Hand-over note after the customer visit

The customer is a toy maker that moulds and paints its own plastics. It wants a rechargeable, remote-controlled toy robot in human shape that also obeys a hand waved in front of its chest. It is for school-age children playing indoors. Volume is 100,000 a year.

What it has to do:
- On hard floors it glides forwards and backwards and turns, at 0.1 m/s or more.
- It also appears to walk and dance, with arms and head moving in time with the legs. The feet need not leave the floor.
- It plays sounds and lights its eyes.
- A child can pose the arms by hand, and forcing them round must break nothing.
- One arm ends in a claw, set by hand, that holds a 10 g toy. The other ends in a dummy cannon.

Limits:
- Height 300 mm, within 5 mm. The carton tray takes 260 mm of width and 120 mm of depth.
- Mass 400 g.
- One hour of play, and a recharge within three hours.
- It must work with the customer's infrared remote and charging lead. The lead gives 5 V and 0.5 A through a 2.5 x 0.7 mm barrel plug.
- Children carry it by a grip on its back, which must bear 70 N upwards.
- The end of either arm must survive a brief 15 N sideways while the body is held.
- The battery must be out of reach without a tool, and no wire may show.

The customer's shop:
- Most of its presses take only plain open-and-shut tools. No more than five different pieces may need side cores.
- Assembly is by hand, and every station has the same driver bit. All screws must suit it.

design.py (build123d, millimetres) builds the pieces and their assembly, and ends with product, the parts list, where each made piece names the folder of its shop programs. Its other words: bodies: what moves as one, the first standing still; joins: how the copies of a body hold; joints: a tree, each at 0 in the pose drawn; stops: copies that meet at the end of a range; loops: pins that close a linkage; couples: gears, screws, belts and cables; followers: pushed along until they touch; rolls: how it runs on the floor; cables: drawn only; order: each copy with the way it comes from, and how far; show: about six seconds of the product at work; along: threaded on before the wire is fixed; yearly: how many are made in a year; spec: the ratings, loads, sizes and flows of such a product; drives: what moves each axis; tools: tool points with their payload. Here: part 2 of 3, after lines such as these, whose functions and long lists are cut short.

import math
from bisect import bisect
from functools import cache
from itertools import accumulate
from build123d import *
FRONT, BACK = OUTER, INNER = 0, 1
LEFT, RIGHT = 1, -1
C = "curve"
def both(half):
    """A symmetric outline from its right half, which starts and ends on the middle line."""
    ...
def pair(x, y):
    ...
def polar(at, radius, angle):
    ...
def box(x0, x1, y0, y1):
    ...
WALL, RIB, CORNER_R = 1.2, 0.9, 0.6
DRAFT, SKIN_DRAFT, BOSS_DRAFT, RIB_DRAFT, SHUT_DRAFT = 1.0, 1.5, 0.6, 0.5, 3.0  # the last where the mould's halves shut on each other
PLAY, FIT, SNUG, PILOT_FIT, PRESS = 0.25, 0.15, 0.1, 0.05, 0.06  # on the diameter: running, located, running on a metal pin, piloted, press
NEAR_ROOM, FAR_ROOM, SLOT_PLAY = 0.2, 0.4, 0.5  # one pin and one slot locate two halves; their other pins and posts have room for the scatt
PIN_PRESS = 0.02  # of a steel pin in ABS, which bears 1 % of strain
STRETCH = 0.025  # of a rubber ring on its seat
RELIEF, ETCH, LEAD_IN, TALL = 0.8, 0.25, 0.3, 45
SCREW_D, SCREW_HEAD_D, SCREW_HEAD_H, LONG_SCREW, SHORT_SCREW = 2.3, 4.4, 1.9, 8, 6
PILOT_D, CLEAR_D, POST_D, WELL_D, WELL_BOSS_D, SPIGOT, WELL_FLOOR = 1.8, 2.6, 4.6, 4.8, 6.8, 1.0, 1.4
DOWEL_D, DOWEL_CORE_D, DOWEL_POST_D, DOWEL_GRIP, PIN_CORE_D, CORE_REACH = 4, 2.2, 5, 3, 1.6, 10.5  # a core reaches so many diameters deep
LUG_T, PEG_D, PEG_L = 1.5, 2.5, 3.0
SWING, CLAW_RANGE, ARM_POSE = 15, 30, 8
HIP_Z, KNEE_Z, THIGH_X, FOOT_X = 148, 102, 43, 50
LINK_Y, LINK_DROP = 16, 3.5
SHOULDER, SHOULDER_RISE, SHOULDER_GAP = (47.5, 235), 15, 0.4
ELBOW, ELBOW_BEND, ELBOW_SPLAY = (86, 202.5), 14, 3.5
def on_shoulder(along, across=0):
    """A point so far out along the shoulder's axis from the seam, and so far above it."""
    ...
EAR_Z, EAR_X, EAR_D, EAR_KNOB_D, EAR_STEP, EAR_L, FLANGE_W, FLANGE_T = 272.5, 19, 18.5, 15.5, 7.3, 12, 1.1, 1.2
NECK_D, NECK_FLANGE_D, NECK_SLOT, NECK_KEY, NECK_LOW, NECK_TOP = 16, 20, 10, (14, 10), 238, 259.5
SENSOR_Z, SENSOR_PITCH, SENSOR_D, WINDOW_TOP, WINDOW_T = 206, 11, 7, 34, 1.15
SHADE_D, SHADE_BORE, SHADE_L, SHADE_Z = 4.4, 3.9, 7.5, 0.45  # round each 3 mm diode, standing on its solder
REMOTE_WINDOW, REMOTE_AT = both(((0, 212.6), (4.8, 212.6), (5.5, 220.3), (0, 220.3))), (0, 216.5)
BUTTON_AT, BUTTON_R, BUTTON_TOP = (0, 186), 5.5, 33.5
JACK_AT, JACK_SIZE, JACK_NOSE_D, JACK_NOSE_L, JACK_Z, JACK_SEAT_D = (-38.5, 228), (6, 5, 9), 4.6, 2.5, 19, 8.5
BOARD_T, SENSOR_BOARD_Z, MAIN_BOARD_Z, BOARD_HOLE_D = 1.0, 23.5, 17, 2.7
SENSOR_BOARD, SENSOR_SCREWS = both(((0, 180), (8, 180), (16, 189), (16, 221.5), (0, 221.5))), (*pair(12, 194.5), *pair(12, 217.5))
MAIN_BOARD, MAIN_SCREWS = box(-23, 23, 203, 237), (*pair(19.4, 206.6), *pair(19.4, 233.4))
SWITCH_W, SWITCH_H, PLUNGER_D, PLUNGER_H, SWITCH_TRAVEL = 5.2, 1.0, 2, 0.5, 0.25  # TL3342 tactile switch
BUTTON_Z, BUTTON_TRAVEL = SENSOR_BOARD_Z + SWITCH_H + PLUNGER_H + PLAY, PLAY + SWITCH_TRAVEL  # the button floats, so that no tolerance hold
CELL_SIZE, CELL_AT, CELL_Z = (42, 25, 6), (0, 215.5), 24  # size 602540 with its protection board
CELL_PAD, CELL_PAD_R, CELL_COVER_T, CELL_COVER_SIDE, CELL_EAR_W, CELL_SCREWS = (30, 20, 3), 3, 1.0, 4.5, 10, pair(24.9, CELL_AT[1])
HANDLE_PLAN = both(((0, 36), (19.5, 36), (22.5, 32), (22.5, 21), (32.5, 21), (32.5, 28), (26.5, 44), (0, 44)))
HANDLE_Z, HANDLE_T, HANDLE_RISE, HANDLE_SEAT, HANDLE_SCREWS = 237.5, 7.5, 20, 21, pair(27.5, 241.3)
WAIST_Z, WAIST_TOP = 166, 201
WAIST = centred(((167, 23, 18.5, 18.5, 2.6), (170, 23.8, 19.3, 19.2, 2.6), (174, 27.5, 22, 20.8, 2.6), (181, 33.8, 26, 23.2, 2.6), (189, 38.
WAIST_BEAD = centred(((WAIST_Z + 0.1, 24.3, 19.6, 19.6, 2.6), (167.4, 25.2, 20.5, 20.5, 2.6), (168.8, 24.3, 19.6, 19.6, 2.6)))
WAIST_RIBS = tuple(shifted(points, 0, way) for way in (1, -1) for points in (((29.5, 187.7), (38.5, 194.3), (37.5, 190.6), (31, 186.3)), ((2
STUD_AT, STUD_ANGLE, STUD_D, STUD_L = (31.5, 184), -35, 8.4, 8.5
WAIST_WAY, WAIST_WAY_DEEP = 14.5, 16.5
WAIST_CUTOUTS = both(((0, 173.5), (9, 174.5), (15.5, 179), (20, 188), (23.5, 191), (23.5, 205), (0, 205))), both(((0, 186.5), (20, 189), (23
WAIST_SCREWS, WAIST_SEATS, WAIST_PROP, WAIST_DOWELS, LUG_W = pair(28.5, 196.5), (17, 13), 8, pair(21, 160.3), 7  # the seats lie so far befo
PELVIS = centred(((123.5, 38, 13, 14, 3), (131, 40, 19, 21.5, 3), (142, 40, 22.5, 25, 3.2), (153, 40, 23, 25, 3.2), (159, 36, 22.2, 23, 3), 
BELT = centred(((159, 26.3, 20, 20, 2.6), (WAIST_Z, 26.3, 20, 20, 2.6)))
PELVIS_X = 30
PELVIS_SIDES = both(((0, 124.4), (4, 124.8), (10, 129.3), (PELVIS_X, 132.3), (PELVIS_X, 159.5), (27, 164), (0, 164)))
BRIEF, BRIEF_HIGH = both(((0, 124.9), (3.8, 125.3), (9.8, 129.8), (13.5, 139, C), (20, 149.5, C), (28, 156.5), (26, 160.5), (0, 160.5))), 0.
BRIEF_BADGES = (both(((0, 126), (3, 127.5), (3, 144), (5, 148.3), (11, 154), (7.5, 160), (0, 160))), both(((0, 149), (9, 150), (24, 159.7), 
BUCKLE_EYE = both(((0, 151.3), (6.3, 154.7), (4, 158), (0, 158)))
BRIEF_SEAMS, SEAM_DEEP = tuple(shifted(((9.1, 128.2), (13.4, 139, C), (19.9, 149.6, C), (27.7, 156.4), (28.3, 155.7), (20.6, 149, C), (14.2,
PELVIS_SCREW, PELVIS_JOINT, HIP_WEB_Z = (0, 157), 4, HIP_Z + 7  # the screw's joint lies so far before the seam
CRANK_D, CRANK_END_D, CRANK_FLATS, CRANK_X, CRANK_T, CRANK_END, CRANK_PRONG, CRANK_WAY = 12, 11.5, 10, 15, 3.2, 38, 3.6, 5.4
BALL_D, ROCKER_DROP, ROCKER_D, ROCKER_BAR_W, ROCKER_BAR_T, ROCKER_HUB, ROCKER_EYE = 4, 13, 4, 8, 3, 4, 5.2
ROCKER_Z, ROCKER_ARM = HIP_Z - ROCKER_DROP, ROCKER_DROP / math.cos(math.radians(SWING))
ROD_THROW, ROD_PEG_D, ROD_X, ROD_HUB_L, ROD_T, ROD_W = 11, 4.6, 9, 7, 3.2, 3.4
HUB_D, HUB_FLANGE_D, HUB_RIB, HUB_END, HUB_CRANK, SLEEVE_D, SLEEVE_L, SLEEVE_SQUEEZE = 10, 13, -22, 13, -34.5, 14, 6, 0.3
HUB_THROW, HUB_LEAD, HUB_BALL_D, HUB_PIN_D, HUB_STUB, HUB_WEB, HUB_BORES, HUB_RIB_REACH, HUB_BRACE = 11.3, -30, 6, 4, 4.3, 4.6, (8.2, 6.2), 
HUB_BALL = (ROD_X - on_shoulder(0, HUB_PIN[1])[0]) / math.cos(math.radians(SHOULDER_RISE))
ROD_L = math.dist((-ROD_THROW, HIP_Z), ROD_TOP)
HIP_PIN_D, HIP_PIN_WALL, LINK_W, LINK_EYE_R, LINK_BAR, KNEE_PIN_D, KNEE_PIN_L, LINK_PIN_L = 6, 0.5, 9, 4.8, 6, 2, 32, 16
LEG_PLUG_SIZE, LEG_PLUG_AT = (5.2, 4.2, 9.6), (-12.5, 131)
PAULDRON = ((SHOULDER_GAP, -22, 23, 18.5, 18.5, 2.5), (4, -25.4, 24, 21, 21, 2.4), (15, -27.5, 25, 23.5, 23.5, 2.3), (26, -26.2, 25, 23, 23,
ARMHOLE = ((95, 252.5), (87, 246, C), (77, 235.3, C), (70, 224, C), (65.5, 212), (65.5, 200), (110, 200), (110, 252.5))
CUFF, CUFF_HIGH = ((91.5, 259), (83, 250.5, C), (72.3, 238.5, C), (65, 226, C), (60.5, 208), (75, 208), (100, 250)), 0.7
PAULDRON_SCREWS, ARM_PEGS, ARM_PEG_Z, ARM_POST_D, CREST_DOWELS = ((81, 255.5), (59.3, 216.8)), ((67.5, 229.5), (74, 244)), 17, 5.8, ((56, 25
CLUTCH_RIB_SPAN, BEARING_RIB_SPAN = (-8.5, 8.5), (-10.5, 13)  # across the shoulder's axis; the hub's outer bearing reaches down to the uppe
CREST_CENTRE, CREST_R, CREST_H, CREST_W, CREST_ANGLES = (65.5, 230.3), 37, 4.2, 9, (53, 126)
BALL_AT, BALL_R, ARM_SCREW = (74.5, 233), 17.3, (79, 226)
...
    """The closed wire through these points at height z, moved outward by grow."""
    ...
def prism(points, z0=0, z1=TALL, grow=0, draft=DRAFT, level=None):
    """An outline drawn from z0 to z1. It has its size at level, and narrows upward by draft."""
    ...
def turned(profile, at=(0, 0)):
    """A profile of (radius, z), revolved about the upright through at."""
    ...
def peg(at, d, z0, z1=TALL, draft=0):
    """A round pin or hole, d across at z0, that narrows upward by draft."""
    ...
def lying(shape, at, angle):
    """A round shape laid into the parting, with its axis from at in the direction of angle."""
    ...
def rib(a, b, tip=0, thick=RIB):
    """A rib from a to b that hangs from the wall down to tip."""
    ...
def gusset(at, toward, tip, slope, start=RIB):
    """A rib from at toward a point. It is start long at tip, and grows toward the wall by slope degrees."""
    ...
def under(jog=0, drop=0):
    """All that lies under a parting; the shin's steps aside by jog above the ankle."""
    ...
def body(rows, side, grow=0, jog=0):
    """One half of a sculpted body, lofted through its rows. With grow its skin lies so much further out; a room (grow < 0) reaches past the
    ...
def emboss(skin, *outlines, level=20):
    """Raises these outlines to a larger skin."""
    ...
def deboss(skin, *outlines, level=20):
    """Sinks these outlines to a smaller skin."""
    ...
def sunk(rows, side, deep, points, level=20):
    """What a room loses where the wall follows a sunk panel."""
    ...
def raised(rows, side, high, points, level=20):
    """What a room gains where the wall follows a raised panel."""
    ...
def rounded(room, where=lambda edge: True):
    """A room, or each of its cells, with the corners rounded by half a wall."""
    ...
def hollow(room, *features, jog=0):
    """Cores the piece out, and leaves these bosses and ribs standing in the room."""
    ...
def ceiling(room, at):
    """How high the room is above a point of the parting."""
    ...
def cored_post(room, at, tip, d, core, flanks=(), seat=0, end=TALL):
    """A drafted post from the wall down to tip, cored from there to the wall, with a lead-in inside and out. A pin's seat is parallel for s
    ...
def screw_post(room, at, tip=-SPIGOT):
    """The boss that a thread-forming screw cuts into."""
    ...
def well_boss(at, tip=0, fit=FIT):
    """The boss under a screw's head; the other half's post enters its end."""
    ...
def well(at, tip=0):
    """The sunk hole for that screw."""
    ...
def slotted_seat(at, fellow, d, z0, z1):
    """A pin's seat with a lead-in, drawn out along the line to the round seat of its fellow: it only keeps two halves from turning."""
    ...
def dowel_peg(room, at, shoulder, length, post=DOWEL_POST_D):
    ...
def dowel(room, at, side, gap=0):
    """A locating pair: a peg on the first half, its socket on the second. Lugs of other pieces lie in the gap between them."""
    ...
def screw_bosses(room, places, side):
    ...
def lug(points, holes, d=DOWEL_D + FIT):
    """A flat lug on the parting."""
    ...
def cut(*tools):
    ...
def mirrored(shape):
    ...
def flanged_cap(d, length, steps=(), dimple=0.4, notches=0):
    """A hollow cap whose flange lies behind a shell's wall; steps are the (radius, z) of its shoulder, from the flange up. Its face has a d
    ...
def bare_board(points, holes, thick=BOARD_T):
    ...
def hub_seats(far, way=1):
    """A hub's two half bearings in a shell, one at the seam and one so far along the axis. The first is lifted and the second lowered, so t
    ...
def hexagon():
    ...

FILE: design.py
def waist_half(side):
    """The posts of chest or back enter its two wells, and are screwed from inside it; its lugs hang on the pelvis's dowels."""
    seat = WAIST_SEATS[side]
    studs = [((way * STUD_AT[0], STUD_AT[1]), 90 - way * (90 - STUD_ANGLE)) for way in (1, -1)]
    r = STUD_D / 2
    stud = turned(((0, 0), (r, 0), (r, STUD_L - 1), (r - 0.7, STUD_L - 0.2), (0, STUD_L)))
    stud_room = turned(((0, -3), (r - WALL, -3), (r - WALL, STUD_L - WALL - 0.3), (0, STUD_L - WALL)))
    with BuildPart() as waist:
        add(body(WAIST, side))
        if side == FRONT:
            emboss(body(WAIST, FRONT, RELIEF), *WAIST_RIBS, level=15)
        add([body(WAIST_BEAD, side), *(lying(stud, *place) - under() for place in studs)])
        hollow(body(WAIST, side, -WALL).fuse(*(lying(stud_room, *place) for place in studs)), *(peg(at, POST_D + 2 * WALL, seat - WELL_FLOOR, draft=-BOSS_DRAFT) for at in WAIST_SCREWS))
        cut(prism(box(-WAIST_WAY, WAIST_WAY, WAIST_Z - 2, WAIST_Z + 4), -1, WAIST_WAY_DEEP - 0.8, draft=SHUT_DRAFT), prism(WAIST_CUTOUTS[side], -1, draft=-SHUT_DRAFT, level=18))
        cut(*(peg(at, POST_D + SNUG, seat, draft=-BOSS_DRAFT) for at in WAIST_SCREWS), *(peg(at, CLEAR_D, seat - WELL_FLOOR - 1, seat + 1) for at in WAIST_SCREWS))
        add([lug(box(x - LUG_W / 2, x + LUG_W / 2, y - LUG_W / 2, WAIST_Z + 1), [(x, y)]) for x, y in WAIST_DOWELS])
    return waist.part


def make_waist_front():
    return waist_half(FRONT)


def make_waist_back():
    return waist_half(BACK)


def handle_blank():
    """X across, Y back, Z up: a channel that is open underneath and rises from the back."""
    rise = math.tan(math.radians(HANDLE_RISE))
    level = lambda z, grow: Wire.make_polygon([(v.X, v.Y, HANDLE_Z + z + (v.Y - HANDLE_SEAT) * rise) for v in (edge @ 0 for edge in outline(HANDLE_PLAN, 0, grow).order_edges())])
    webs = [prism(box(x - POST_D / 2, x + POST_D / 2, HANDLE_SEAT, HANDLE_SEAT + LONG_SCREW), z - POST_D / 2, z + 15, draft=-DRAFT) for x, z in HANDLE_SCREWS]
    with BuildPart() as handle:
        add(Solid.make_loft([level(z, grow) for z, grow in ((0, 0), (HANDLE_T - 1.2, -0.15), (HANDLE_T, -1.2))], ruled=True))
        cut(rounded(Solid.make_loft([level(-1, -1.5), level(HANDLE_T - 1.6, -1.65)], ruled=True)).cut(*webs))
    return handle.part


def handle_pilots(start=0):
    return [lying(peg((0, 0), PILOT_D, start, LONG_SCREW - 1), (x, HANDLE_SEAT), 90).moved(Pos(0, 0, z)) for x, z in HANDLE_SCREWS]


def make_handle():
    with BuildPart() as handle:
        add(handle_blank())
        cut(*handle_pilots())
    return handle.part


def make_sensor_window():
    r, high = SENSOR_D / 2, WINDOW_TOP - SENSOR_BOARD_Z
    with BuildPart() as window:
        add(turned(((0, high - 0.8), (r - 1.3, high - 0.8), (r - 1, high), (r - 0.15, high), (r, WINDOW_T), (r + 1, WINDOW_T), (r + 1, 0), (0, 0))))
        cut(peg((0, 0), SENSOR_D - 2 * WINDOW_T, -0.1, high - 0.8 - WINDOW_T, DRAFT))
    return window.part


def make_diode_shade():
    """A black sleeve from the board to the diode's lens: no light passes from an emitter to the receiver inside the chest."""
    with BuildPart() as shade:
        with BuildSketch():
            Circle(SHADE_D / 2)
            Circle(SHADE_BORE / 2, mode=Mode.SUBTRACT)
        extrude(amount=SHADE_L)
    return shade.part


def make_remote_window():
    high = WINDOW_TOP - SENSOR_BOARD_Z + 1.2
    with BuildPart() as window:
        add([prism(REMOTE_WINDOW, 0, high), prism(REMOTE_WINDOW, 0, WINDOW_T, grow=0.9)])
        chamfer(window.faces().sort_by(Axis.Z)[-1].edges(), 0.4)
        cut(rounded(prism(REMOTE_WINDOW, -0.1, high - WINDOW_T, grow=-WINDOW_T)), prism(box(-2.5, 2.5, REMOTE_AT[1] - 6, REMOTE_AT[1] + 6), -0.1, WINDOW_T + 0.1))
    return window.part


def make_button():
    high = BUTTON_TOP - BUTTON_Z
    with BuildPart() as button:
        add([prism(hexagon(), 0, high), prism(hexagon(), 0, WINDOW_T, grow=0.9)])
        chamfer(button.faces().sort_by(Axis.Z)[-1].edges(), 0.6)
        cut(prism(hexagon(), -0.1, high - WALL, grow=-1.2) - peg(BUTTON_AT, PLUNGER_D + 0.4, 0, draft=-DRAFT))
    return button.part


def make_switch_body():
    with BuildPart() as switch:
        Box(SWITCH_W, SWITCH_W, SWITCH_H, align=(Align.CENTER, Align.CENTER, Align.MIN))
        cut(peg((0, 0), PLUNGER_D + 0.1, SWITCH_H / 2 - SWITCH_TRAVEL, SWITCH_H))
    return switch.part


def make_switch_plunger():
    with BuildPart() as plunger:
        add(peg((0, 0), PLUNGER_D, SWITCH_H / 2, SWITCH_H + PLUNGER_H))
    return plunger.part


def make_sensor_board():
    return bare_board(SENSOR_BOARD, SENSOR_SCREWS)


def make_main_board():
    return bare_board(MAIN_BOARD, MAIN_SCREWS)


def make_cell():
    with BuildPart() as cell:
        Box(*CELL_SIZE, align=(Align.CENTER, Align.CENTER, Align.MAX))
        fillet(cell.edges().filter_by(Axis.X), 1.5)
    return cell.part


def make_cell_pad():
    """Foam between the cell and the back, which squeezes it by up to a third."""
    long, wide, thick = CELL_PAD
    with BuildPart() as pad:
        with BuildSketch():
            RectangleRounded(long, wide, CELL_PAD_R)
        extrude(amount=thick)
    return pad.part


def make_cell_cover():
    """A channel between the cell and the linkage. The cell lies on its whole floor, which is at Z = 0."""
    long, wide, reach = CELL_SIZE[0] / 2, CELL_SIZE[1] / 2 + PLAY, CELL_SCREWS[0][0] + POST_D / 2 + 0.2
    plan = both(((0, -wide - RIB), (long, -wide - RIB), (long, -CELL_EAR_W), (reach, -CELL_EAR_W / 3), (reach, CELL_EAR_W / 3), (long, CELL_EAR_W), (long, wide + RIB), (0, wide + RIB)))
    with BuildPart() as cover:
        add(prism(plan, -CELL_COVER_SIDE, CELL_COVER_T, level=0))
        cut(rounded(prism(box(-reach - 1, reach + 1, -wide, wide), -CELL_COVER_SIDE - 1, 0, level=0)), *(peg((x, 0), CLEAR_D, -1) for x, _ in CELL_SCREWS))
    return cover.part


def make_jack():
    """Socket for a 2.5 x 0.7 barrel plug."""
    with BuildPart() as jack:
        Box(*JACK_SIZE, align=(Align.CENTER, Align.CENTER, Align.MAX))
        add(peg((0, 0), JACK_NOSE_D, 0, JACK_NOSE_L))
        cut(turned(((0.35, -6), (1.35, -6), (1.35, 3), (0, 3), (0, 1), (0.35, 1))))
    return jack.part

# ---------------------------------------------------------------- Pelvis and gait

@cache
def pelvis_half(side):
    bearing_x, gap = CRANK_X + END_PLAY + RIB / 2, ROCKER_HUB + END_PLAY + WALL / 2
    # Each hip's inner bearing is a bulkhead from floor to belt, tied to the side wall by a web.
    bulkheads = [feature for way in (1, -1) for feature in (rib((way * bearing_x, PELVIS[0][0]), (way * bearing_x, WAIST_Z), -1), rib((way * bearing_x, HIP_WEB_Z), (way * PELVIS_X, HIP_WEB_Z), -1))]
    cells = rounded((body(PELVIS, side, -WALL) & prism(PELVIS_SIDES, -0.3, grow=-WALL, level=0)) + body(BELT, side, -WALL) - bulkheads)
    between = prism(box(WALL - CRANK_X, CRANK_X - WALL, PELVIS[0][0], WAIST_Z))
    room = cells + (raised(PELVIS, side, BRIEF_HIGH, BRIEF, 0) & between) - [sunk(PELVIS, side, SEAM_DEEP, seam, 20) for seam in BRIEF_SEAMS]
    boss = well_boss(PELVIS_SCREW, -PELVIS_JOINT) if side else screw_post(room, PELVIS_SCREW, PELVIS_JOINT - SPIGOT)
    bearings = [*(rib((-3.6, z), (3.6, z), thick=WALL) for z in (ROCKER_Z - gap, ROCKER_Z + gap)), rib((0, ROCKER_Z - gap), (0, ROCKER_Z + gap), ROCKER_BAR_W / 2 + 0.6)]
    at_bearings = lambda edge: edge.center().Z > ROCKER_BAR_W / 2 + 1 and any(part.distance_to(edge @ 0.5) < 0.01 for part in bearings)
    with BuildPart() as pelvis:
        add(body(PELVIS, side) & prism(PELVIS_SIDES))
        add(body(BELT, side))
        emboss(body(PELVIS, side, BRIEF_HIGH), BRIEF, level=0)
        emboss(body(PELVIS, side, BRIEF_HIGH + 0.7), BRIEF_BADGES[side], level=-10)
        if side == FRONT:
            deboss(body(PELVIS, side, BRIEF_HIGH + 0.2), BUCKLE_EYE)
        deboss(body(PELVIS, side, -SEAM_DEEP), *BRIEF_SEAMS)
        hollow(rounded(room - bearings, at_bearings), boss, *(dowel(room, at, side, LUG_T) for at in WAIST_DOWELS))
        reach = WAIST_DOWELS[0][0] + LUG_W / 2 + 0.1
        cut(prism(box(-WAIST_WAY, WAIST_WAY, WAIST_Z - 2.8, WAIST_Z + 2), -1, WAIST_WAY_DEEP, draft=SHUT_DRAFT), prism(box(-reach, reach, WAIST_Z - 2.1, WAIST_Z + 1), -0.9, LUG_T + 0.1))
        cut(*(lying(peg((0, 0), CRANK_D + PLAY, CRANK_X - 1, PELVIS_X + 1, BOSS_DRAFT), (0, HIP_Z), angle) for angle in (0, 180)), lying(peg((0, 0), ROCKER_D + PLAY, -gap - 1.5, gap + 1.5), (0, ROCKER_Z), 90))
        if side == BACK:
            cut(well(PELVIS_SCREW, -PELVIS_JOINT))
    return pelvis.part


def make_pelvis_front():
    return pelvis_half(FRONT)


def hip_pin_holes(end=PELVIS_X + 1):
    return [lying(peg((0, 0), HIP_PIN_D + SNUG, CRANK_X - 2, end), (0, HIP_Z - LINK_DROP), angle).moved(Pos(0, 0, LINK_Y)) for angle in (0, 180)]


def make_pelvis_back():
    with BuildPart() as pelvis:
        add(pelvis_half(BACK))
        cut(*hip_pin_holes())
    return pelvis.part


def make_hip_pin():
    with BuildPart() as pin:
        with BuildSketch():
            Circle(HIP_PIN_D / 2)
            Circle(HIP_PIN_D / 2 - HIP_PIN_WALL, mode=Mode.SUBTRACT)
        extrude(amount=THIGH_X + LINK_W / 2, both=True)
    return pin.part


def make_rocker():
    """A tapered cross bar with a ball for each hip crank, and a spine that loops round the pelvis's screw and ends in a blade for the neck."""
    r, thick, end = ROCKER_D / 2, 1.25, ROCKER_HUB + 2.2
    shaft = turned(((0, -end), (r - LEAD_IN, -end), (r, LEAD_IN - end), (r, -ROCKER_HUB), (r + 1, -ROCKER_HUB), (r + 1, -ROCKER_HUB + 1), (r, -ROCKER_HUB + 1.5), (r, ROCKER_HUB - 1.5), (r + 1, ROCKER_HUB - 1), (r + 1, ROCKER_HUB), (r, ROCKER_HUB), (r, 8), (0, 8)))
    blade, neck = NECK_SLOT / 2 - 0.1, (BALL_D / 2 - 0.6, ROCKER_ARM - 1)
    spindle = lying(turned(((0, -neck[1]), (neck[0], -neck[1]), (ROCKER_BAR_W / 2, 0), neck, (0, neck[1]))), (0, ROCKER_Z), 0)
    lean = ROCKER_BAR_W * math.tan(math.radians(DRAFT))
    flats = [(ROCKER_Z + way * (ROCKER_BAR_T / 2 - lean * abs(up)), way * up * ROCKER_BAR_W) for way in (1, -1) for up in (-1, 0, 1)]
    with BuildPart() as rocker:
        with BuildSketch():
            Polygon(*both(((0, ROCKER_Z + 7), (2.2, ROCKER_Z + 7), (2.2, NECK_LOW - 5), (blade, NECK_LOW - 2), (blade, NECK_LOW + 2.5), (blade - 1, NECK_LOW + 3.5), (0, NECK_LOW + 3.5))), align=None)
            with Locations(PELVIS_SCREW):
                Circle(ROCKER_EYE + 2)
                Circle(ROCKER_EYE, mode=Mode.SUBTRACT)
        extrude(amount=thick, both=True)
        add([prism(box(way * (blade - 1.5), way * blade, NECK_LOW - 1.5, NECK_LOW + 2.5), 0, 5) for way in (1, -1)])
        add([lying(shaft, (0, ROCKER_Z), 90), spindle & Solid.extrude(Plane.YZ.offset(-ROCKER_ARM) * Face(outline(flats)), (2 * ROCKER_ARM, 0, 0))])
        with Locations(*pair(ROCKER_ARM, ROCKER_Z)):
            Sphere(BALL_D / 2, rotation=(0, 90, 0))
        cut(*(prism(box(way * (CRANK_X - 0.1), way * (CRANK_X + 1), ROCKER_Z - BALL_D, ROCKER_Z + BALL_D), -BALL_D, BALL_D, draft=0) for way in (1, -1)))  # the balls clear the bulkheads
    return rocker.part


def make_hip_crank_left():
    """Z runs out along the hip's axis from the robot's middle, X back and Y up. Its bore opens sideways by a square window, CRANK_WAY wide and high, which passes the motor lead's small plug."""
    r, plate, slot, face = CRANK_D / 2, CRANK_X - CRANK_T, BALL_D + 0.2, THIGH_X - THIGH_FLAT
    end, tip, peg_end = CRANK_END_D / 2, THIGH_X + SPIGOT, ROD_X + ROD_T / 2 - ROD_HUB_L - END_PLAY
    with BuildPart() as crank:
        with BuildSketch(Plane.XY.offset(plate)):
            Circle(r + 1.5)
            with Locations((-ROD_THROW / 2, 0)):
                SlotCenterToCenter(ROD_THROW, 7)
            with Locations((0, -ROCKER_DROP / 2 - 1)):
                Rectangle(slot + 2 * CRANK_PRONG, ROCKER_DROP + 2)
            with Locations((0, -ROCKER_DROP - 2)):
                SlotOverall(10, slot, rotation=90, mode=Mode.SUBTRACT)
        extrude(amount=CRANK_T)
        add(turned(((0, CRANK_X), (r, CRANK_X), (end, CRANK_END - LEAD_IN), (end - LEAD_IN, CRANK_END), (POST_D / 2 + 1.3, CRANK_END), (POST_D / 2 + 0.02, THIGH_X - LEAD_IN), (POST_D / 2, tip - LEAD_IN), (POST_D / 2 - LEAD_IN, tip), (0, tip))))
        add(turned(((0, peg_end), (ROD_PEG_D / 2 - LEAD_IN, peg_end), (ROD_PEG_D / 2 - 0.08, peg_end + LEAD_IN), (ROD_PEG_D / 2, ROD_X + ROD_T / 2 + 0.05), (3.2, ROD_X + ROD_T / 2 + 0.05), (3.3, plate), (0, plate)), (-ROD_THROW, 0)))
        cut(*(prism(box(-r, r, way * CRANK_FLATS / 2, way * (r + 1)), face, CRANK_END + 1, draft=-BOSS_DRAFT) for way in (1, -1)))
        cut(peg((0, 0), CRANK_FLATS - 2, plate - 1, CRANK_END - WALL, BOSS_DRAFT), peg((0, 0), PILOT_D - FIT, CRANK_END - WALL - 0.5, tip + 1, -BOSS_DRAFT), peg((-ROD_THROW, 0), PILOT_D, peg_end - 1, CRANK_X - 1, BOSS_DRAFT))
        cut(prism(box(-r - 1, -POST_D / 2 - 0.5, -CRANK_WAY / 2, CRANK_WAY / 2), CRANK_END - WALL - CRANK_WAY, tip + 1, draft=-SHUT_DRAFT))
    return crank.part


def make_hip_crank_right():
    return mirrored(make_hip_crank_left())


def make_arm_rod():
    """Its long lower eye runs on the hip crank's peg, its upper one on the hub's ball; a collar screw keeps each on."""
    with BuildPart() as rod:
        with BuildSketch(Plane.XY.offset(-ROD_T / 2)):
            with Locations((ROD_L / 2, 0)):
                Rectangle(ROD_L, ROD_W)
        extrude(amount=ROD_T)
        add([peg((0, 0), ROD_PEG_D + 3, -ROD_T / 2, ROD_HUB_L - ROD_T / 2, DRAFT), peg((ROD_L, 0), HUB_BALL_D + 2.6, -ROD_T / 2, ROD_T / 2 + 0.6, DRAFT), peg((ROD_L, 0), HUB_BALL_D + 2.2, -ROD_T / 2, -ROD_T / 2 - 0.6, -DRAFT)])
        cut(peg((0, 0), ROD_PEG_D + 0.2, -5, 10), peg((ROD_L, 0), HUB_BALL_D + 0.2, -5, 10))
    return rod.part


def hub_cores(start=HUB_BALL - HUB_STUB - 1):
    """The bore, which narrows toward the arm, where the hub is bent most, and the pilot hole through the ball."""
    bore = lambda wide, narrow, mouth, end: turned(((0, start), (wide / 2, start), (wide / 2, mouth), (narrow / 2, end), (0, end)))
    return lying(bore(*HUB_BORES, HUB_CRANK - 0.5, HUB_END - WALL), (0, 0), 0), lying(bore(PILOT_D, PILOT_D - 0.25, HUB_BALL - HUB_STUB, HUB_CRANK + 2), (0, HUB_THROW), 0)


def hub_blank():
    """X runs out along the shoulder's axis from the seam; the crank points along Y."""
    r, flange, collar, inside = HUB_D / 2, HUB_FLANGE_D / 2, RIB / 2 + END_PLAY + 0.1, SHOULDER_GAP + WALL + END_PLAY
    ring = lambda z: ((r, z), (flange, z + 0.15), (flange, z + WALL - 0.15), (r, z + WALL))
    with BuildPart() as hub:
        add(lying(turned(((0, HUB_CRANK - 0.3), (r, HUB_CRANK), *ring(HUB_RIB + collar), *ring(-2 * WALL - END_PLAY - 0.1), *ring(inside), (r, HUB_END - 0.5), (r - 0.5, HUB_END - 0.2), (0, HUB_END))), (0, 0), 0))
        with BuildSketch():
            Polygon((HUB_CRANK + 0.2, 0), (HUB_CRANK + HUB_WEB + 1, 0), (HUB_CRANK + HUB_WEB - 1, HUB_THROW + HUB_WEB / 2), (HUB_CRANK + 0.2, HUB_THROW + HUB_WEB / 2), align=None)
        extrude(amount=HUB_WEB / 2, both=True)
        add(lying(peg((0, 0), HUB_PIN_D, HUB_BALL - HUB_STUB, HUB_CRANK + 1), (0, HUB_THROW), 0))
        with Locations((HUB_BALL, HUB_THROW)):
            Sphere(HUB_BALL_D / 2, rotation=(0, 90, 0))
    return hub.part


def make_shoulder_hub():
    with BuildPart() as hub:
        add(hub_blank())
        cut(*hub_cores())
    return hub.part


def make_clutch_sleeve():
    with BuildPart() as sleeve:
        with BuildSketch():
            Circle(SLEEVE_D / 2)
            Circle(HUB_D * (1 - STRETCH) / 2, mode=Mode.SUBTRACT)
        extrude(amount=SLEEVE_L)
    return sleeve.part


# ---------------------------------------------------------------- Arms: X runs outward on either side

SLEEVE_START = SHOULDER_GAP + 2 * WALL + 2 * END_PLAY
BENT = Pos(*ELBOW) * Rot(-ELBOW_BEND, 0, 0) * Rot(0, 0, ELBOW_SPLAY) * Pos(0, -ELBOW[1])  # from the forearm's frame into the upper arm's


def pauldron(grow=0):
    return body(PAULDRON, FRONT, grow).moved(Pos(*SHOULDER) * Rot(0, 0, SHOULDER_RISE - 90))


def crest_fin():
    (x0, y0), (x1, y1) = CREST_DOWELS
    return (x0 - 4, y0 - 3.7), (x0 + 2, y0 - 3.7), (x1 + 4, y1 - 3.7), polar(CREST_CENTRE, CREST_R + 2, 79), polar(CREST_CENTRE, CREST_R + 2, 95), polar(CREST_CENTRE, CREST_R + 2, 110.5)


@cache
def shoulder_half(side):
    room, grip, bearing = pauldron(-WALL), SLEEVE_START + SLEEVE_L / 2 - 0.6, HUB_END - 1.6
    ribs = [rib(on_shoulder(at, low), on_shoulder(at, high), thick=WALL) for at, (low, high) in ((grip, CLUTCH_RIB_SPAN), (bearing, BEARING_RIB_SPAN))]
    pegs = [dowel_peg(room, at, ARM_PEG_Z + 0.05, DOWEL_GRIP + 1, ARM_POST_D) for at in ARM_PEGS]
    with BuildPart() as shell:
        add(pauldron())
        emboss(pauldron(CUFF_HIGH), CUFF, level=10)
        hollow(room, *screw_bosses(room, PAULDRON_SCREWS, side), *(dowel(room, at, side, LUG_T + 0.05) for at in CREST_DOWELS), *ribs, *pegs)
        cut(prism(ARMHOLE, -1, draft=-DRAFT, level=10), prism(crest_fin(), -0.5, LUG_T + 0.05, grow=0.3) - prism(box(40, 90, 240, 263), -1, 3, draft=0))
        cut(*hub_seats(bearing), lying(peg((0, 0), SLEEVE_D - 2 * SLEEVE_SQUEEZE, grip - 2, grip + 2), SHOULDER, SHOULDER_RISE))
        if side == BACK:
            cut(*(well(at) for at in PAULDRON_SCREWS), rib(PAULDRON_SCREWS[1], polar(PAULDRON_SCREWS[1], 7, -80), 5.5, 3.2))
    return shell.part


def make_shoulder_front_left():
    return shoulder_half(FRONT)


def make_shoulder_front_right():
    return mirrored(shoulder_half(FRONT))


def make_shoulder_back_left():
    return mirrored(shoulder_half(BACK))


def make_shoulder_back_right():
    return shoulder_half(BACK)


def make_crest():
    first, last = CREST_ANGLES
    half = CREST_W / 2
    profile = ((CREST_R, 0), (CREST_R + CREST_H, 0), (CREST_R + CREST_H - 0.2, half - 2), (CREST_R + CREST_H - 0.7, half - 0.7, C), (CREST_R + CREST_H - 2, half), (CREST_R + 0.1, half))
    wedge = (CREST_CENTRE, polar(CREST_CENTRE, 60, first), polar(CREST_CENTRE, 60, 90), polar(CREST_CENTRE, 60, last))
    with BuildPart() as crest:
        add(turned(profile, CREST_CENTRE) & prism(wedge, 0, CREST_W))
        add(lug(crest_fin(), CREST_DOWELS))
        mirror(about=Plane.XY)
    return crest.part


def elbow_lug():
    """The upper arm's tongue, which slants into the bent forearm. It is a channel whose flanges run up into the arm's wall; it hangs on two dowels, and its root bears on the forearm's ribs."""
    seen = lambda points: [tuple((BENT * Pos(*p)).position)[:2] for p in points]
    with BuildPart() as tongue:
        add(prism(box(-15, 15, ELBOW_LUG[0][1] - 5, ELBOW_Z), -LUG_T, LUG_T, draft=0).moved(BENT))
        add(prism(seen(ELBOW_LUG), 0, 10), mode=Mode.INTERSECT)
        above = prism(box(-15, 15, ELBOW_LUG[0][1], ELBOW_Z), LUG_T / 2, 15, draft=0).moved(BENT)
        add([prism(seen(flange), 0, ELBOW_FLANGE_Z, level=ELBOW_FLANGE_Z / 2) & above for flange in ELBOW_FLANGES])
        slant = math.radians(ELBOW_BEND)
        with BuildSketch(Plane.XY.offset(-1)):
            with Locations(*seen(ELBOW_DOWELS)):
                SlotOverall((DOWEL_D + 0.1) / math.cos(slant) + 2 * LUG_T * math.sin(slant) - 0.2, DOWEL_D + FIT + 0.1, rotation=90 + ELBOW_SPLAY)
        extrude(amount=12, mode=Mode.SUBTRACT)
    return tongue.part


@cache
def upper_arm_half(side):
    """It hangs on two pegs of the shoulder. The front half carries the forearm: it is thicker, and its wall runs on round the notch for the hub."""
    ball = lambda r, past: Solid.make_sphere(r).moved(Pos(*BALL_AT) * Rot(0, 0, 195)) - under(0, past)
    if side == FRONT:
        room = rounded(ball(BALL_R - FRONT_BALL_WALL, 0.4) - prism(HUB_NOTCH, -1, grow=WALL, draft=-DRAFT)) + body(UPPER_ARM, side, -ELBOW_WALL)
    else:
        room = ball(BALL_R - WALL, 0.4) + body(UPPER_ARM, side, -WALL)
    with BuildPart() as arm:
        add([ball(BALL_R, 0), body(UPPER_ARM, side)])
        add([peg(at, ARM_BOSS_D, ARM_BOSS_FOOT, ARM_PEG_Z, DRAFT) for at in ARM_BORES])
        hollow(room, *screw_bosses(room, [ARM_SCREW], side))
        cut(prism(HUB_NOTCH, -1, draft=-DRAFT), *(peg(at, DOWEL_D + FIT, ARM_PEG_Z, 1, -BOSS_DRAFT) for at in ARM_BORES))
        cut(*(peg(at, DOWEL_D + SNUG, ARM_PEG_Z - LEAD_IN, ARM_PEG_Z + 1, -ARM_BOSS_LEAD) for at in ARM_BORES))
        if side == FRONT:
            add(elbow_lug())
        else:
            cut(well(ARM_SCREW))
    return arm.part


def make_upper_arm_front_left():
    return upper_arm_half(FRONT)


def make_upper_arm_front_right():
    return mirrored(upper_arm_half(FRONT))


def make_upper_arm_back_left():
    return mirrored(upper_arm_half(BACK))


def make_upper_arm_back_right():
    return upper_arm_half(BACK)


def forearm_half(hand, side):
    rows, wrist, r = FOREARM[hand], WRIST_Z[hand], KNOB_D / 2
    knobs = (0,) if hand == LEFT else (0, 180)
    knob = turned(((0, 15), (r, 15), (r - 0.2, KNOB_END - 1.2), (r - 1.2, KNOB_END - 0.2), (0, KNOB_END)))
    knob_room = turned(((0, 14), (r - WALL, 14), (r - WALL - 0.2, KNOB_END - WALL - 0.3), (0, KNOB_END - WALL)))
    room = body(rows, FRONT, -WALL).fuse(body(ELBOW_COLLAR, FRONT, -WALL), *(lying(knob_room, (0, KNOB_Z), angle) for angle in knobs))
    if hand == RIGHT:
        room += raised(rows, FRONT, RELIEF, CLAW_ARM_PANEL) & prism(box(-25, 25, wrist + 3, ELBOW_DOWELS[0][1] - 1))
    inside = [*screw_bosses(room, FOREARM_SCREWS, side), *(dowel(room, at, side, LUG_T + 0.05) for at in ELBOW_DOWELS + WRIST_DOWELS * (hand == RIGHT))]
    inside += [rib((way * (ELBOW_LUG_W + FIT) / 2, ELBOW_RIB_Z), (way * ELBOW_HOLE_D, ELBOW_RIB_Z), thick=WALL) for way in (1, -1)]
    inside += [gusset((way * (DOWEL_D / 2 + 0.3), ELBOW_DOWELS[1][1]), (way * ELBOW_HOLE_D, ELBOW_DOWELS[1][1]), LUG_T + 1, ELBOW_BRACE, WALL) for way in (1, -1)]
    inside += [gusset((x, y + DOWEL_D / 2 + 0.3), (x, KNOB_Z), LUG_T + 1, WRIST_BRACE, WALL) for x, y in WRIST_DOWELS * (hand == RIGHT)]  # takes a pull on the claw
    inside += [rib(*(polar((0, KNOB_Z + way * r), KNOB_END - DIMPLE_DEEP - RIB / 2, angle) for way in (1, -1))) for angle in knobs]  # the dimples' floors
    if hand == LEFT:
        flange_top, x = wrist + WALL + FLANGE_T + 0.6, -CAP_X + RIB / 2 + 0.2
        inside += [rib((-6, flange_top + RIB / 2), (6, flange_top + RIB / 2), CANNON_D / 2 - 2), rib((x, KNOB_Z - 7), (x, KNOB_Z + 7))]
        inside += [rib((0, wrist + 0.7), (0, flange_top + 0.5), CANNON_FLANGE_D / 2 - 1.3, CANNON_KEY - FIT)] * (side == FRONT)
    with BuildPart() as arm:
        add(body(rows, FRONT))
        emboss(body(rows, FRONT, RELIEF), *(CANNON_ARM_PANELS[side] if hand == LEFT else [CLAW_ARM_PANEL]))
        add([body(ELBOW_COLLAR, FRONT), *(lying(knob, (0, KNOB_Z), angle) - under() for angle in knobs)])
        hollow(room, *inside)
        cut(lying(peg((0, 0), ELBOW_HOLE_D, -2.5, 1), (0, ELBOW_Z), 90), *(lying(peg((0, 0), DIMPLE_D, KNOB_END - DIMPLE_DEEP + 0.3, KNOB_END + 1), (0, KNOB_Z), angle) for angle in knobs))
        if hand == RIGHT:
            cut(lying(peg((0, 0), WRIST_HOLE_D, -1, WALL + 0.45), (0, wrist), 90))
        else:
            cut(lying(peg((0, 0), CANNON_D + 2 * CANNON_RIB + PLAY, -1, WALL + 0.45), (0, wrist), 90), lying(peg((0, 0), KNOB_D + PLAY, CAP_X + 0.5, 30), (0, KNOB_Z), 180))
        if side == BACK:
            cut(*(well(at) for at in FOREARM_SCREWS))
        elif hand == LEFT:
            cut(*(peg(at, PEG_D + FIT, 15, 30) for at in SHIELD_PEGS))
    return arm.part


def make_forearm_front_left():
    return forearm_half(LEFT, FRONT)


def make_forearm_front_right():
    return mirrored(forearm_half(RIGHT, FRONT))


def make_forearm_back_left():
    return mirrored(forearm_half(LEFT, BACK))


def make_forearm_back_right():
    return forearm_half(RIGHT, BACK)


def make_forearm_cap():
    return flanged_cap(KNOB_D, KNOB_END - CAP_X, dimple=DIMPLE_DEEP / 2)


def ornament(rows, side, points, thick, pegs):
    """A plate that lies on a shell, with pegs behind it."""
    seat = body(rows, side, 0.05)
    with BuildPart() as plate:
        add(body(rows, side, thick) & prism(points, 2, level=18))
        cut(seat.cut(*(peg(at, PEG_D, ceiling(seat, at) - PEG_L) for at in pegs)))
    return plate.part


def make_shield():
    return ornament(FOREARM[LEFT], FRONT, SHIELD, SHIELD_T, SHIELD_PEGS)


def make_wrist_ring():
    r, bore, (x0, _), (x1, _) = RING_D / 2, RING_BORE / 2, *WRIST_LUG[:2]
    slot = box(x0, x1, -LUG_T, LUG_T)
    with BuildPart() as ring:
        add(turned(((0, 0), (bore - 1, 0), (r - 1.5, 1.5, C), (r, RING_H / 2), (r - 1.2, RING_H - 1.7, C), (bore + 0.8, RING_H), (bore - 0.2, RING_H), (bore - 0.35, 1.9), (bore - 1.1, RING_FLOOR), (0, RING_FLOOR))))
        add(prism(slot, RING_FLOOR / 2, RING_H / 2 - 1, grow=1.3))
        for way in (1, -1):  # ribs that seat on the forearm's end, and keep the claw from rocking on its dowel
            add([prism(box(way * start, way * (bore + 0.5), -WALL / 2, WALL / 2), RING_FLOOR / 2, top, draft=BOSS_DRAFT).moved(Rot(0, 0, RING_RIB_TURN)) for start, top in ((x1, RING_H / 2 - 1.5), (WRIST_HOLE_D / 2, RING_H - 0.05))])
        cut(prism(slot, -1, RING_H + 1, grow=0.1, draft=-BOSS_DRAFT))
    return ring.part


def claw_neck(opened, reach=8.5):
    """The finger's shank, turned open by so many degrees: its closing side first, from the pivot outward."""
    aim = CLAW_AIM + opened
    return [polar(polar(CLAW_AT, along, aim), way * CLAW_NECK / 2, aim + 90) for along, way in ((0, -1), (reach, -1), (reach, 1), (0, 1))]


def palm_half(side):
    cheek, boss = FINGER_Z, CLAW_BOSS_D / 2
    room = rounded(prism(PALM, -0.4, PALM_Z - WALL, -1.2, level=0)) + rounded(prism(THUMB, -0.4, THUMB_Z - WALL, -1.2, level=0))
    sweep = (*claw_neck(0, 10)[:2], *claw_neck(CLAW_RANGE, 10)[2:])
    with BuildPart() as palm:
        add(prism(PALM, 0, PALM_Z))
        chamfer(palm.faces().sort_by(Axis.Z)[-1].edges(), 0.6)
        add([prism(THUMB, 0, THUMB_Z), prism(HAND_BACK, PALM_Z - 1, PALM_Z + RELIEF), peg(KNUCKLES[1], KNUCKLE_D, THUMB_Z - 1, THUMB_Z + 0.8, 10)])
        add(turned(((0, cheek), (boss, cheek), (boss - 0.2, PALM_Z + 1.6), (3.2, PALM_Z + 1.6), (3, PALM_Z + 0.8), (2.6, PALM_Z + 0.8), (1.6, PALM_Z + 1.9, C), (0, PALM_Z + 2.3)), CLAW_AT))
        cut(room - peg(CLAW_AT, 2 * CLAW_EYE_R - 0.6, cheek), prism(sweep, -0.5, cheek + 0.3, -0.08, SHUT_DRAFT, cheek) - peg(CLAW_AT, 2 * CLAW_EYE_R - 0.6, cheek))
        add(lug(WRIST_LUG, WRIST_DOWELS))
        if side == FRONT:
            add(turned(((PILOT_D / 2, -cheek + 0.3), (POST_D / 2 - 0.4, -cheek + 0.3), (POST_D / 2 - 0.15, -cheek + 0.6), (POST_D / 2 + 0.02, cheek + 0.5), (0, cheek + 0.5), (0, cheek - 1), (PILOT_D / 2 - 0.16, cheek - 1)), CLAW_AT))
        else:
            cut(well(CLAW_AT, cheek - SPIGOT))
    return palm.part


def make_palm_front():
    return mirrored(palm_half(FRONT))


def make_palm_back():
    return palm_half(BACK)

def make_finger():
    """Three fingers in one, the middle one proud, cored from behind."""
    with BuildPart() as finger:
        add([prism(FINGER, 0, FINGER_Z + 1, -0.3), prism(FINGER, 0, 3, 0.2), prism(claw_neck(0), 0, FINGER_Z), peg(CLAW_AT, 2 * CLAW_EYE_R, 0, FINGER_Z, DRAFT)])
        mirror(about=Plane.XY)
        add(peg(KNUCKLES[0], KNUCKLE_D, FINGER_Z, FINGER_Z + 1.7, 10))
        cut(prism(FINGER, -FINGER_Z - 2, FINGER_Z - 0.3, -1.5, BOSS_DRAFT), peg(CLAW_AT, POST_D - 0.1, -FINGER_Z - 1, FINGER_Z + 1, -BOSS_DRAFT))
        mirror(about=Plane.YZ, mode=Mode.REPLACE)
    return finger.part


def make_cannon():
    """Z runs from the forearm's end to the muzzle."""
    r, muzzle, back, face = CANNON_D / 2, MUZZLE_D / 2, -WALL - 0.4, MUZZLE_L - 1.5
    with BuildPart() as cannon:
        add(turned(((0, face), (muzzle - 1.5, face), (muzzle - 1.3, MUZZLE_L), (muzzle - 0.3, MUZZLE_L), (muzzle, CANNON_L), (r - 0.3, CANNON_L), (r, back), (CANNON_FLANGE_D / 2, back), (CANNON_FLANGE_D / 2, back - FLANGE_T),
                    (r - WALL, back - FLANGE_T), (r - WALL - 0.3, CANNON_L - WALL), (muzzle - WALL, CANNON_L - WALL), (muzzle - WALL - 0.2, face - WALL), (0, face - WALL))))
        with PolarLocations(0, CANNON_RIBS, 15):
            add(prism(box(r - 1, r + CANNON_RIB - 0.2, -2.4, 2.4), back, CANNON_L - 0.4))
        with PolarLocations(BARREL_R, BARRELS):
            add(turned(((0, face), (BARREL_D / 2, face), (BARREL_D / 2 - 0.15, BARREL_L), (1.6, BARREL_L), (1.5, face + 0.5), (0, face + 0.5))))
        add(turned(((2, face), (3.2, face), (3.1, MUZZLE_L + 1.5), (2.1, MUZZLE_L + 1.5))))
        cut(prism(box(-CANNON_KEY / 2, CANNON_KEY / 2, CANNON_FLANGE_D / 2 - 1.5, CANNON_FLANGE_D), back - 2, back + 0.1, draft=0))
    return cannon.part


# ---------------------------------------------------------------- Legs: X runs back, Z out of the seam to either side

KNEE = 0, KNEE_Z
HIP = 0, HIP_Z
LINK_FOOT = LINK_Y, KNEE_Z - LINK_DROP
ROLLER_AT = ROLLER_Y, ROLLER_D / 2


@cache
def thigh_half(side):
    def skin(grow):
        past = -0.4 * (grow < 0)
        shape = body(THIGH, side, grow) - peg(KNEE, KNEE_CAP_D + 1 - 2 * grow, TONGUE_Z + grow, draft=-DRAFT)
        if side == INNER:
            shape -= prism(THIGH_LEDGE, THIGH_FLAT + grow, grow=-grow, draft=-DRAFT)
        return shape + prism(TONGUE, past, TONGUE_Z + grow, grow, level=0)

    room = rounded(skin(-WALL), lambda edge: side == INNER or edge.center().Y < THIGH[0][0])
    inside = [peg(KNEE, KNEE_PIN_D + 2.8, TONGUE_Z - 4, draft=-DRAFT), *screw_bosses(room, THIGH_SCREWS, 1 - side)]
    if side == OUTER:
        inside += [well_boss(HIP), rib(polar(PIN_SWEEP[0], 3, -90), polar(PIN_SWEEP[1], 3, 90), LINK_W / 2 + END_PLAY + 0.1)]  # the rib keeps the hip pin in
    else:
        inside.append(peg(HIP, CRANK_D + 2.8, THIGH_X - CRANK_END + 0.4, draft=-DRAFT))
    with BuildPart() as thigh:
        add(skin(0))
        hollow(room, *inside)
        cut(*(prism(window, -0.5, LINK_W / 2 + END_PLAY) for window in LINK_WINDOWS), prism(box(-8.5, -2.5, 90, 97), -0.5, 2.5), peg(KNEE, KNEE_PIN_D + SNUG, TONGUE_Z - 5, draft=-BOSS_DRAFT))
        if side == OUTER:
            cut(*(well(at) for at in (HIP, *THIGH_SCREWS)), *(peg(at, PEG_D + FIT, 12, 30) for at in PLATE_PEGS))
        else:
            cut(prism(PIN_NOTCH, 1, draft=-DRAFT, level=THIGH_FLAT - 2), peg(HIP, CRANK_END_D + FIT, 1, draft=-BOSS_DRAFT) & prism(box(-9, 9, HIP_Z - CRANK_FLATS / 2, HIP_Z + CRANK_FLATS / 2), 0, draft=-BOSS_DRAFT, level=THIGH_X - CRANK_END))
    return thigh.part


def make_thigh_outer_left():
    return thigh_half(OUTER)


def make_thigh_outer_right():
    return mirrored(thigh_half(OUTER))


def make_thigh_inner_left():
    return mirrored(thigh_half(INNER))


def make_thigh_inner_right():
    return thigh_half(INNER)


@cache
def make_thigh_plate_left():
    with BuildPart() as plate:
        add(ornament(THIGH, OUTER, THIGH_PLATE, THIGH_PLATE_T, PLATE_PEGS))
        cut(*(well(at) for at in (HIP, *THIGH_SCREWS)))  # a driver's way to both screws
    return plate.part


def make_thigh_plate_right():
    return mirrored(make_thigh_plate_left())


def make_leg_plug():
    """A 1.25 mm wire-to-wire connector, mated: the socket on the motor's lead, and in it the plug (4.3 x 3.2 x 4) on the torso's"""
    with BuildPart() as plug:
        Box(*LEG_PLUG_SIZE)
    return plug.part


def make_leg_link():
    """An I-section bar between two eyes; its origin is the lower one."""
    length, half = HIP_Z - KNEE_Z, LINK_W / 2
    pocket = prism(box(-LINK_BAR / 2 + WALL, LINK_BAR / 2 - WALL, 2.2, length - 4.5), 0.6, half + 1, draft=-DRAFT) + turned(((2.1, 0.6), (LINK_EYE_R - WALL, 0.6), (LINK_EYE_R - WALL + 0.1, half + 1), (2, half + 1)))
    with BuildPart() as link:
        add([prism(box(-LINK_BAR / 2, LINK_BAR / 2, 0, length), 0, half), *(peg((0, y), 2 * LINK_EYE_R, 0, half, DRAFT) for y in (0, length))])
        cut(rounded(pocket), peg((0, 0), KNEE_PIN_D + SNUG, 0, draft=-BOSS_DRAFT), peg((0, length), HIP_PIN_D + SNUG, 0, draft=-BOSS_DRAFT))
        mirror(about=Plane.XY)
    return link.part


def cap_notches(at, d, end):
    """The ring of notches round a knee or ankle cap."""
    return [prism(box(d / 2 - 0.6, d / 2 + 1, -1, 1), end - 4.5, end + 1, draft=-DRAFT).moved(Pos(*at) * Rot(0, 0, (k + 0.5) * 360 / CAP_NOTCHES)) for k in range(CAP_NOTCHES)]


def cap_face(d, start, end):
    r = d / 2
    return (0, start), (r, start), (r - 0.2, end - 2.6), (r - 2, end - 0.3), (r - 3.6, end), (r - 4, end - 0.45), (r / 3, end - 0.45), (r / 3 - 0.3, end), (0, end)


def boot(side, grow, jog):
    """Shin and foot, blended into one."""
    shin, foot = body(SHIN, side, grow, jog), body(FOOT, side, grow)
    shape = (shin + foot).solid()
    crease = [edge for edge in shape.edges() if edge.bounding_box().max.Z > SEAM_JOG and all(part.shell().distance_to(edge @ 0.5) < 0.01 for part in (shin, foot))]
    return shape.fillet(INSTEP_BLEND - grow, crease)


@cache
def shin_half(side):
    way = 1 if side == OUTER else -1
    jog, thigh = -way * SEAM_JOG, way * (THIGH_X - FOOT_X)
    cheek, end, seat = thigh + TONGUE_Z + END_PLAY, KNEE_CAP_ENDS[side], ANKLE_SEATS[side]
    room = boot(side, -WALL, jog) - sunk(FOOT, side, RELIEF, FOOT_BAND, 0) + prism(ARCH, -0.4, ARCH_Z, level=0) + turned(((0, cheek - 1), (KNEE_CAP_D / 2 - WALL - 0.1, cheek - 1), (KNEE_CAP_D / 2 - WALL - 0.4, end - 3.2), (KNEE_CAP_D / 2 - 3, end - WALL - 0.4), (0, end - WALL - 0.4)), KNEE)
    eye, hub_end = thigh + LINK_W / 2 + END_PLAY, ROLLER_HUB_L / 2 + END_PLAY
    # The pins are pressed home in the outer half. The inner half slips over them: the knee pin locates it, and the roller's pin stands in a slot.
    grips, slack = ([-PIN_PRESS] * 3, 0) if side == OUTER else ((PILOT_FIT, NEAR_ROOM, -NEAR_ROOM), END_PLAY)
    pin_posts = [cored_post(room, at, tip, d + 2 * wall + 0.4, d + grip, seat=end + slack - tip, end=tip + CORE_REACH * d) for grip, (at, d, wall, tip, end) in zip(grips, (
        (KNEE, KNEE_PIN_D, RIB, cheek, thigh + KNEE_PIN_L / 2), (LINK_FOOT, KNEE_PIN_D, WALL, eye, thigh + LINK_PIN_L / 2), (ROLLER_AT, SHAFT_D, RIB + SNUG, hub_end, ROLLER_PIN_L / 2)))]
    inside = [*(screw_post(room, at, meet - SPIGOT) if side == OUTER else well_boss(at, -meet, FAR_ROOM) for at, meet in FOOT_SCREWS),
              *(cored_post(room, at, LUG_T + 0.05, CASE_DOWEL_D + 2 * RIB, CASE_DOWEL_D + FIT / 2) for at in CASE_DOWELS),
              *pin_posts, rib((ROLLER_Y, SOLE_Z + 0.5), (ROLLER_Y, ROLLER_D / 2 - 1.5), ROLLER_W / 2 + 1),
              rib(polar(KNEE, KNEE_PIN_D - 0.3, 90), polar(KNEE, KNEE_CAP_D / 2, 90), cheek + 0.5), rib(polar(LINK_FOOT, KNEE_PIN_D - 0.3, -90), polar(LINK_FOOT, 8, -90), eye + 0.5),
              peg(ANKLE_AT, ANKLE_D + 2 * WALL, seat - WALL, draft=-DRAFT)]
    # A dowel under the knee, tied to the front wall, keeps the halves from shearing when the leg is bent sideways.
    inside += [dowel_peg(room, SHIN_DOWEL, jog, SHIN_DOWEL_GRIP) if side == OUTER else cored_post(room, SHIN_DOWEL, jog, DOWEL_D + 2 * RIB + PLAY, DOWEL_D + PLAY),
               rib(polar(SHIN_DOWEL, POST_D / 2, 180), polar(SHIN_DOWEL, SHIN_TIE, 180), jog + LEAD_IN)]
    with BuildPart() as shin:
        add(boot(side, 0, jog))
        deboss(body(FOOT, side, -RELIEF), FOOT_BAND, level=0)
        add([body(FOOT, side, RELIEF) & prism(INSTEP_RIB, 0, INSTEP_RIB_Z), body(SHIN, side, CALF_COLLAR_HIGH, jog) & prism(CALF_COLLAR, -2 * SEAM_JOG, level=jog)])
        cut(Solid.extrude(Plane.ZY.offset(45) * Face(outline(TOE_PANEL)), (-30, 0, 0)) - body(FOOT, side, -ETCH))
        add(turned(cap_face(KNEE_CAP_D, cheek, end), KNEE).cut(*cap_notches(KNEE, KNEE_CAP_D, end)))
        if side == INNER:
            add([prism(tuple(zip(skid, (SOLE_Z + 0.6, SKID_Z, SKID_Z, SOLE_Z + 0.6))), 0, SKID_W) for skid in SKIDS])
        hollow(room, *inside, jog=jog)
        cut(*(prism(window, -SEAM_JOG - 1, top, draft=SHUT_DRAFT, level=top) for window, top in (
            (box(-14.5, 11, KNEE_Z - 2.5, KNEE_Z + 1), cheek), (box(10, 22, KNEE_Z - 2.4, KNEE_Z + 1), eye),
            (box(AXLE_AT[0] - 11.1, AXLE_AT[0] + 10.5, 0, SOLE_Z + 2.5), WHEEL_Z + WHEEL_W + 1), (box(ROLLER_Y - 6.8, ROLLER_Y + 6.8, 0, SOLE_Z + 2.4), ROLLER_W / 2 + END_PLAY))))
        cut(peg(ANKLE_AT, ANKLE_D + PLAY, seat, draft=-DRAFT), peg(ANKLE_AT, ANKLE_D - 2 * ANKLE_LEDGE, seat - 2, seat + 1, -DRAFT))
        if side == INNER:
            cut(*(well(at, -meet) for at, meet in FOOT_SCREWS), slotted_seat(ROLLER_AT, KNEE, SHAFT_D + PILOT_FIT, hub_end, ROLLER_PIN_L / 2 + slack))
    return shin.part


def make_shin_outer_left():
    return shin_half(OUTER)


def make_shin_outer_right():
    return mirrored(shin_half(OUTER))


def make_shin_inner_left():
    return mirrored(shin_half(INNER))


def make_shin_inner_right():
    return shin_half(INNER)


def make_ankle_cap():
    r = ANKLE_D / 2
    with BuildPart() as cap:
        add(turned(cap_face(ANKLE_D, 0, ANKLE_H)))
        cut(*cap_notches((0, 0), ANKLE_D, ANKLE_H), turned(((0, -1), (r - WALL - 0.3, -1), (r - WALL - 0.6, ANKLE_H - 3.2), (r - 3, ANKLE_H - WALL - 0.4), (0, ANKLE_H - WALL - 0.4))))
        cut(prism(box(-r, r, -r - 1, GATE_FLAT - r), -1, ANKLE_H, draft=-DRAFT, level=0))
    return cap.part


# ---------------------------------------------------------------- Foot drive

def teeth(count, shift):
    """An involute gear's face, with a tooth on X."""
    pitch, angle = MODULE * count / 2, math.radians(PRESSURE_ANGLE)
    base, root, tip = pitch * math.cos(angle), pitch + MODULE * (shift - 1.25), pitch + MODULE * (shift + ADDENDUM)
    involute = lambda r: math.tan(a := math.acos(min(base / r, 1))) - a
    half = lambda r: math.degrees((MODULE * (math.pi / 2 + 2 * shift * math.tan(angle)) - BACKLASH) / (2 * pitch) + involute(pitch) - involute(r))
    start = max(base, root)
    with BuildSketch() as face:
        with BuildLine():
            for k in range(count):
                middle = 360 * k / count
                for way in (-1, 1):
                    ThreePointArc(*(polar((0, 0), r, middle + way * half(r)) for r in (start, (start + tip) / 2, tip)))
                    if start > root:
                        Line(*(polar((0, 0), r, middle + way * half(r)) for r in (root, start)))
                Line(*(polar((0, 0), tip, middle + way * half(tip)) for way in (-1, 1)))
                Line(polar((0, 0), root, middle + half(root)), polar((0, 0), root, middle + 360 / count - half(root)))
        make_face()
    return face.sketch


teeth = cache(teeth)


def pinion(z0, z1):
    return Solid.extrude(teeth(PINION_TEETH, SHIFT).face().moved(Pos(0, 0, z0)), (0, 0, z1 - z0))


def gear_wheel(z0, z1):
    return Solid.extrude(teeth(WHEEL_TEETH, -SHIFT).face().moved(Pos(0, 0, z0)), (0, 0, z1 - z0))


def shaft_bore(d, z0, z1):
    return turned(((0, z0 - 1), (d / 2 + 0.2, z0 - 1), (d / 2 + 0.2, z0), (d / 2, z0 + LEAD_IN), (d / 2, z1 + 1), (0, z1 + 1)))


def make_motor_pinion():
    with BuildPart() as gear:
        add(pinion(0, MOTOR_PINION_L))
        cut(shaft_bore(SHAFT_D - PRESS, 0, MOTOR_PINION_L))
    return gear.part


def make_crown_gear():
    (inner, outer), lean = CROWN_FACE, math.tan(math.radians(PRESSURE_ANGLE))
    plane = -MODULE * PINION_TEETH / 2
    root, tip = plane - MODULE * (1.35 + SHIFT), plane + MODULE * (1 - SHIFT)
    half = lambda z: (MODULE * (math.pi / 2 - 2 * SHIFT * lean) - 3 * BACKLASH) / 2 - (z - plane) * lean
    tooth = Solid.extrude(Plane.YZ.offset(inner) * Face(outline([(way * half(z), z) for way, z in ((1, root), (1, tip), (-1, tip), (-1, root))])), (outer - inner, 0, 0))
    with BuildPart() as gear:
        add([peg((0, 0), 2 * outer + 0.1, CROWN_Z, root), pinion(root, CROWN_TOP), peg((0, 0), GEAR_HUB_D + 0.2, CROWN_TOP, CROWN_HUB_END, SKIN_DRAFT)])
        with PolarLocations(0, WHEEL_TEETH):
            add(tooth)
        cut(shaft_bore(SHAFT_D + SNUG, CROWN_Z, CROWN_HUB_END))
    return gear.part


def make_compound_gear():
    with BuildPart() as gear:
        add([gear_wheel(0, GEAR_W), pinion(GEAR_W, GEAR_W + PINION_W), peg((0, 0), GEAR_HUB_D, -GEAR_HUB_L, 0, -BOSS_DRAFT)])
        cut(shaft_bore(SHAFT_D + SNUG, -GEAR_HUB_L, GEAR_W + PINION_W))
    return gear.part


def make_output_gear():
    end = CASE_Z - 2 * END_PLAY
    with BuildPart() as gear:
        add([gear_wheel(OUTPUT_Z, OUTPUT_Z + OUTPUT_W), peg((0, 0), GEAR_HUB_D - 0.1, -end, OUTPUT_Z, -BOSS_DRAFT), peg((0, 0), GEAR_HUB_D + 0.2, OUTPUT_Z, end, BOSS_DRAFT)])
        cut(shaft_bore(SHAFT_D - PRESS, -end, end))
    return gear.part
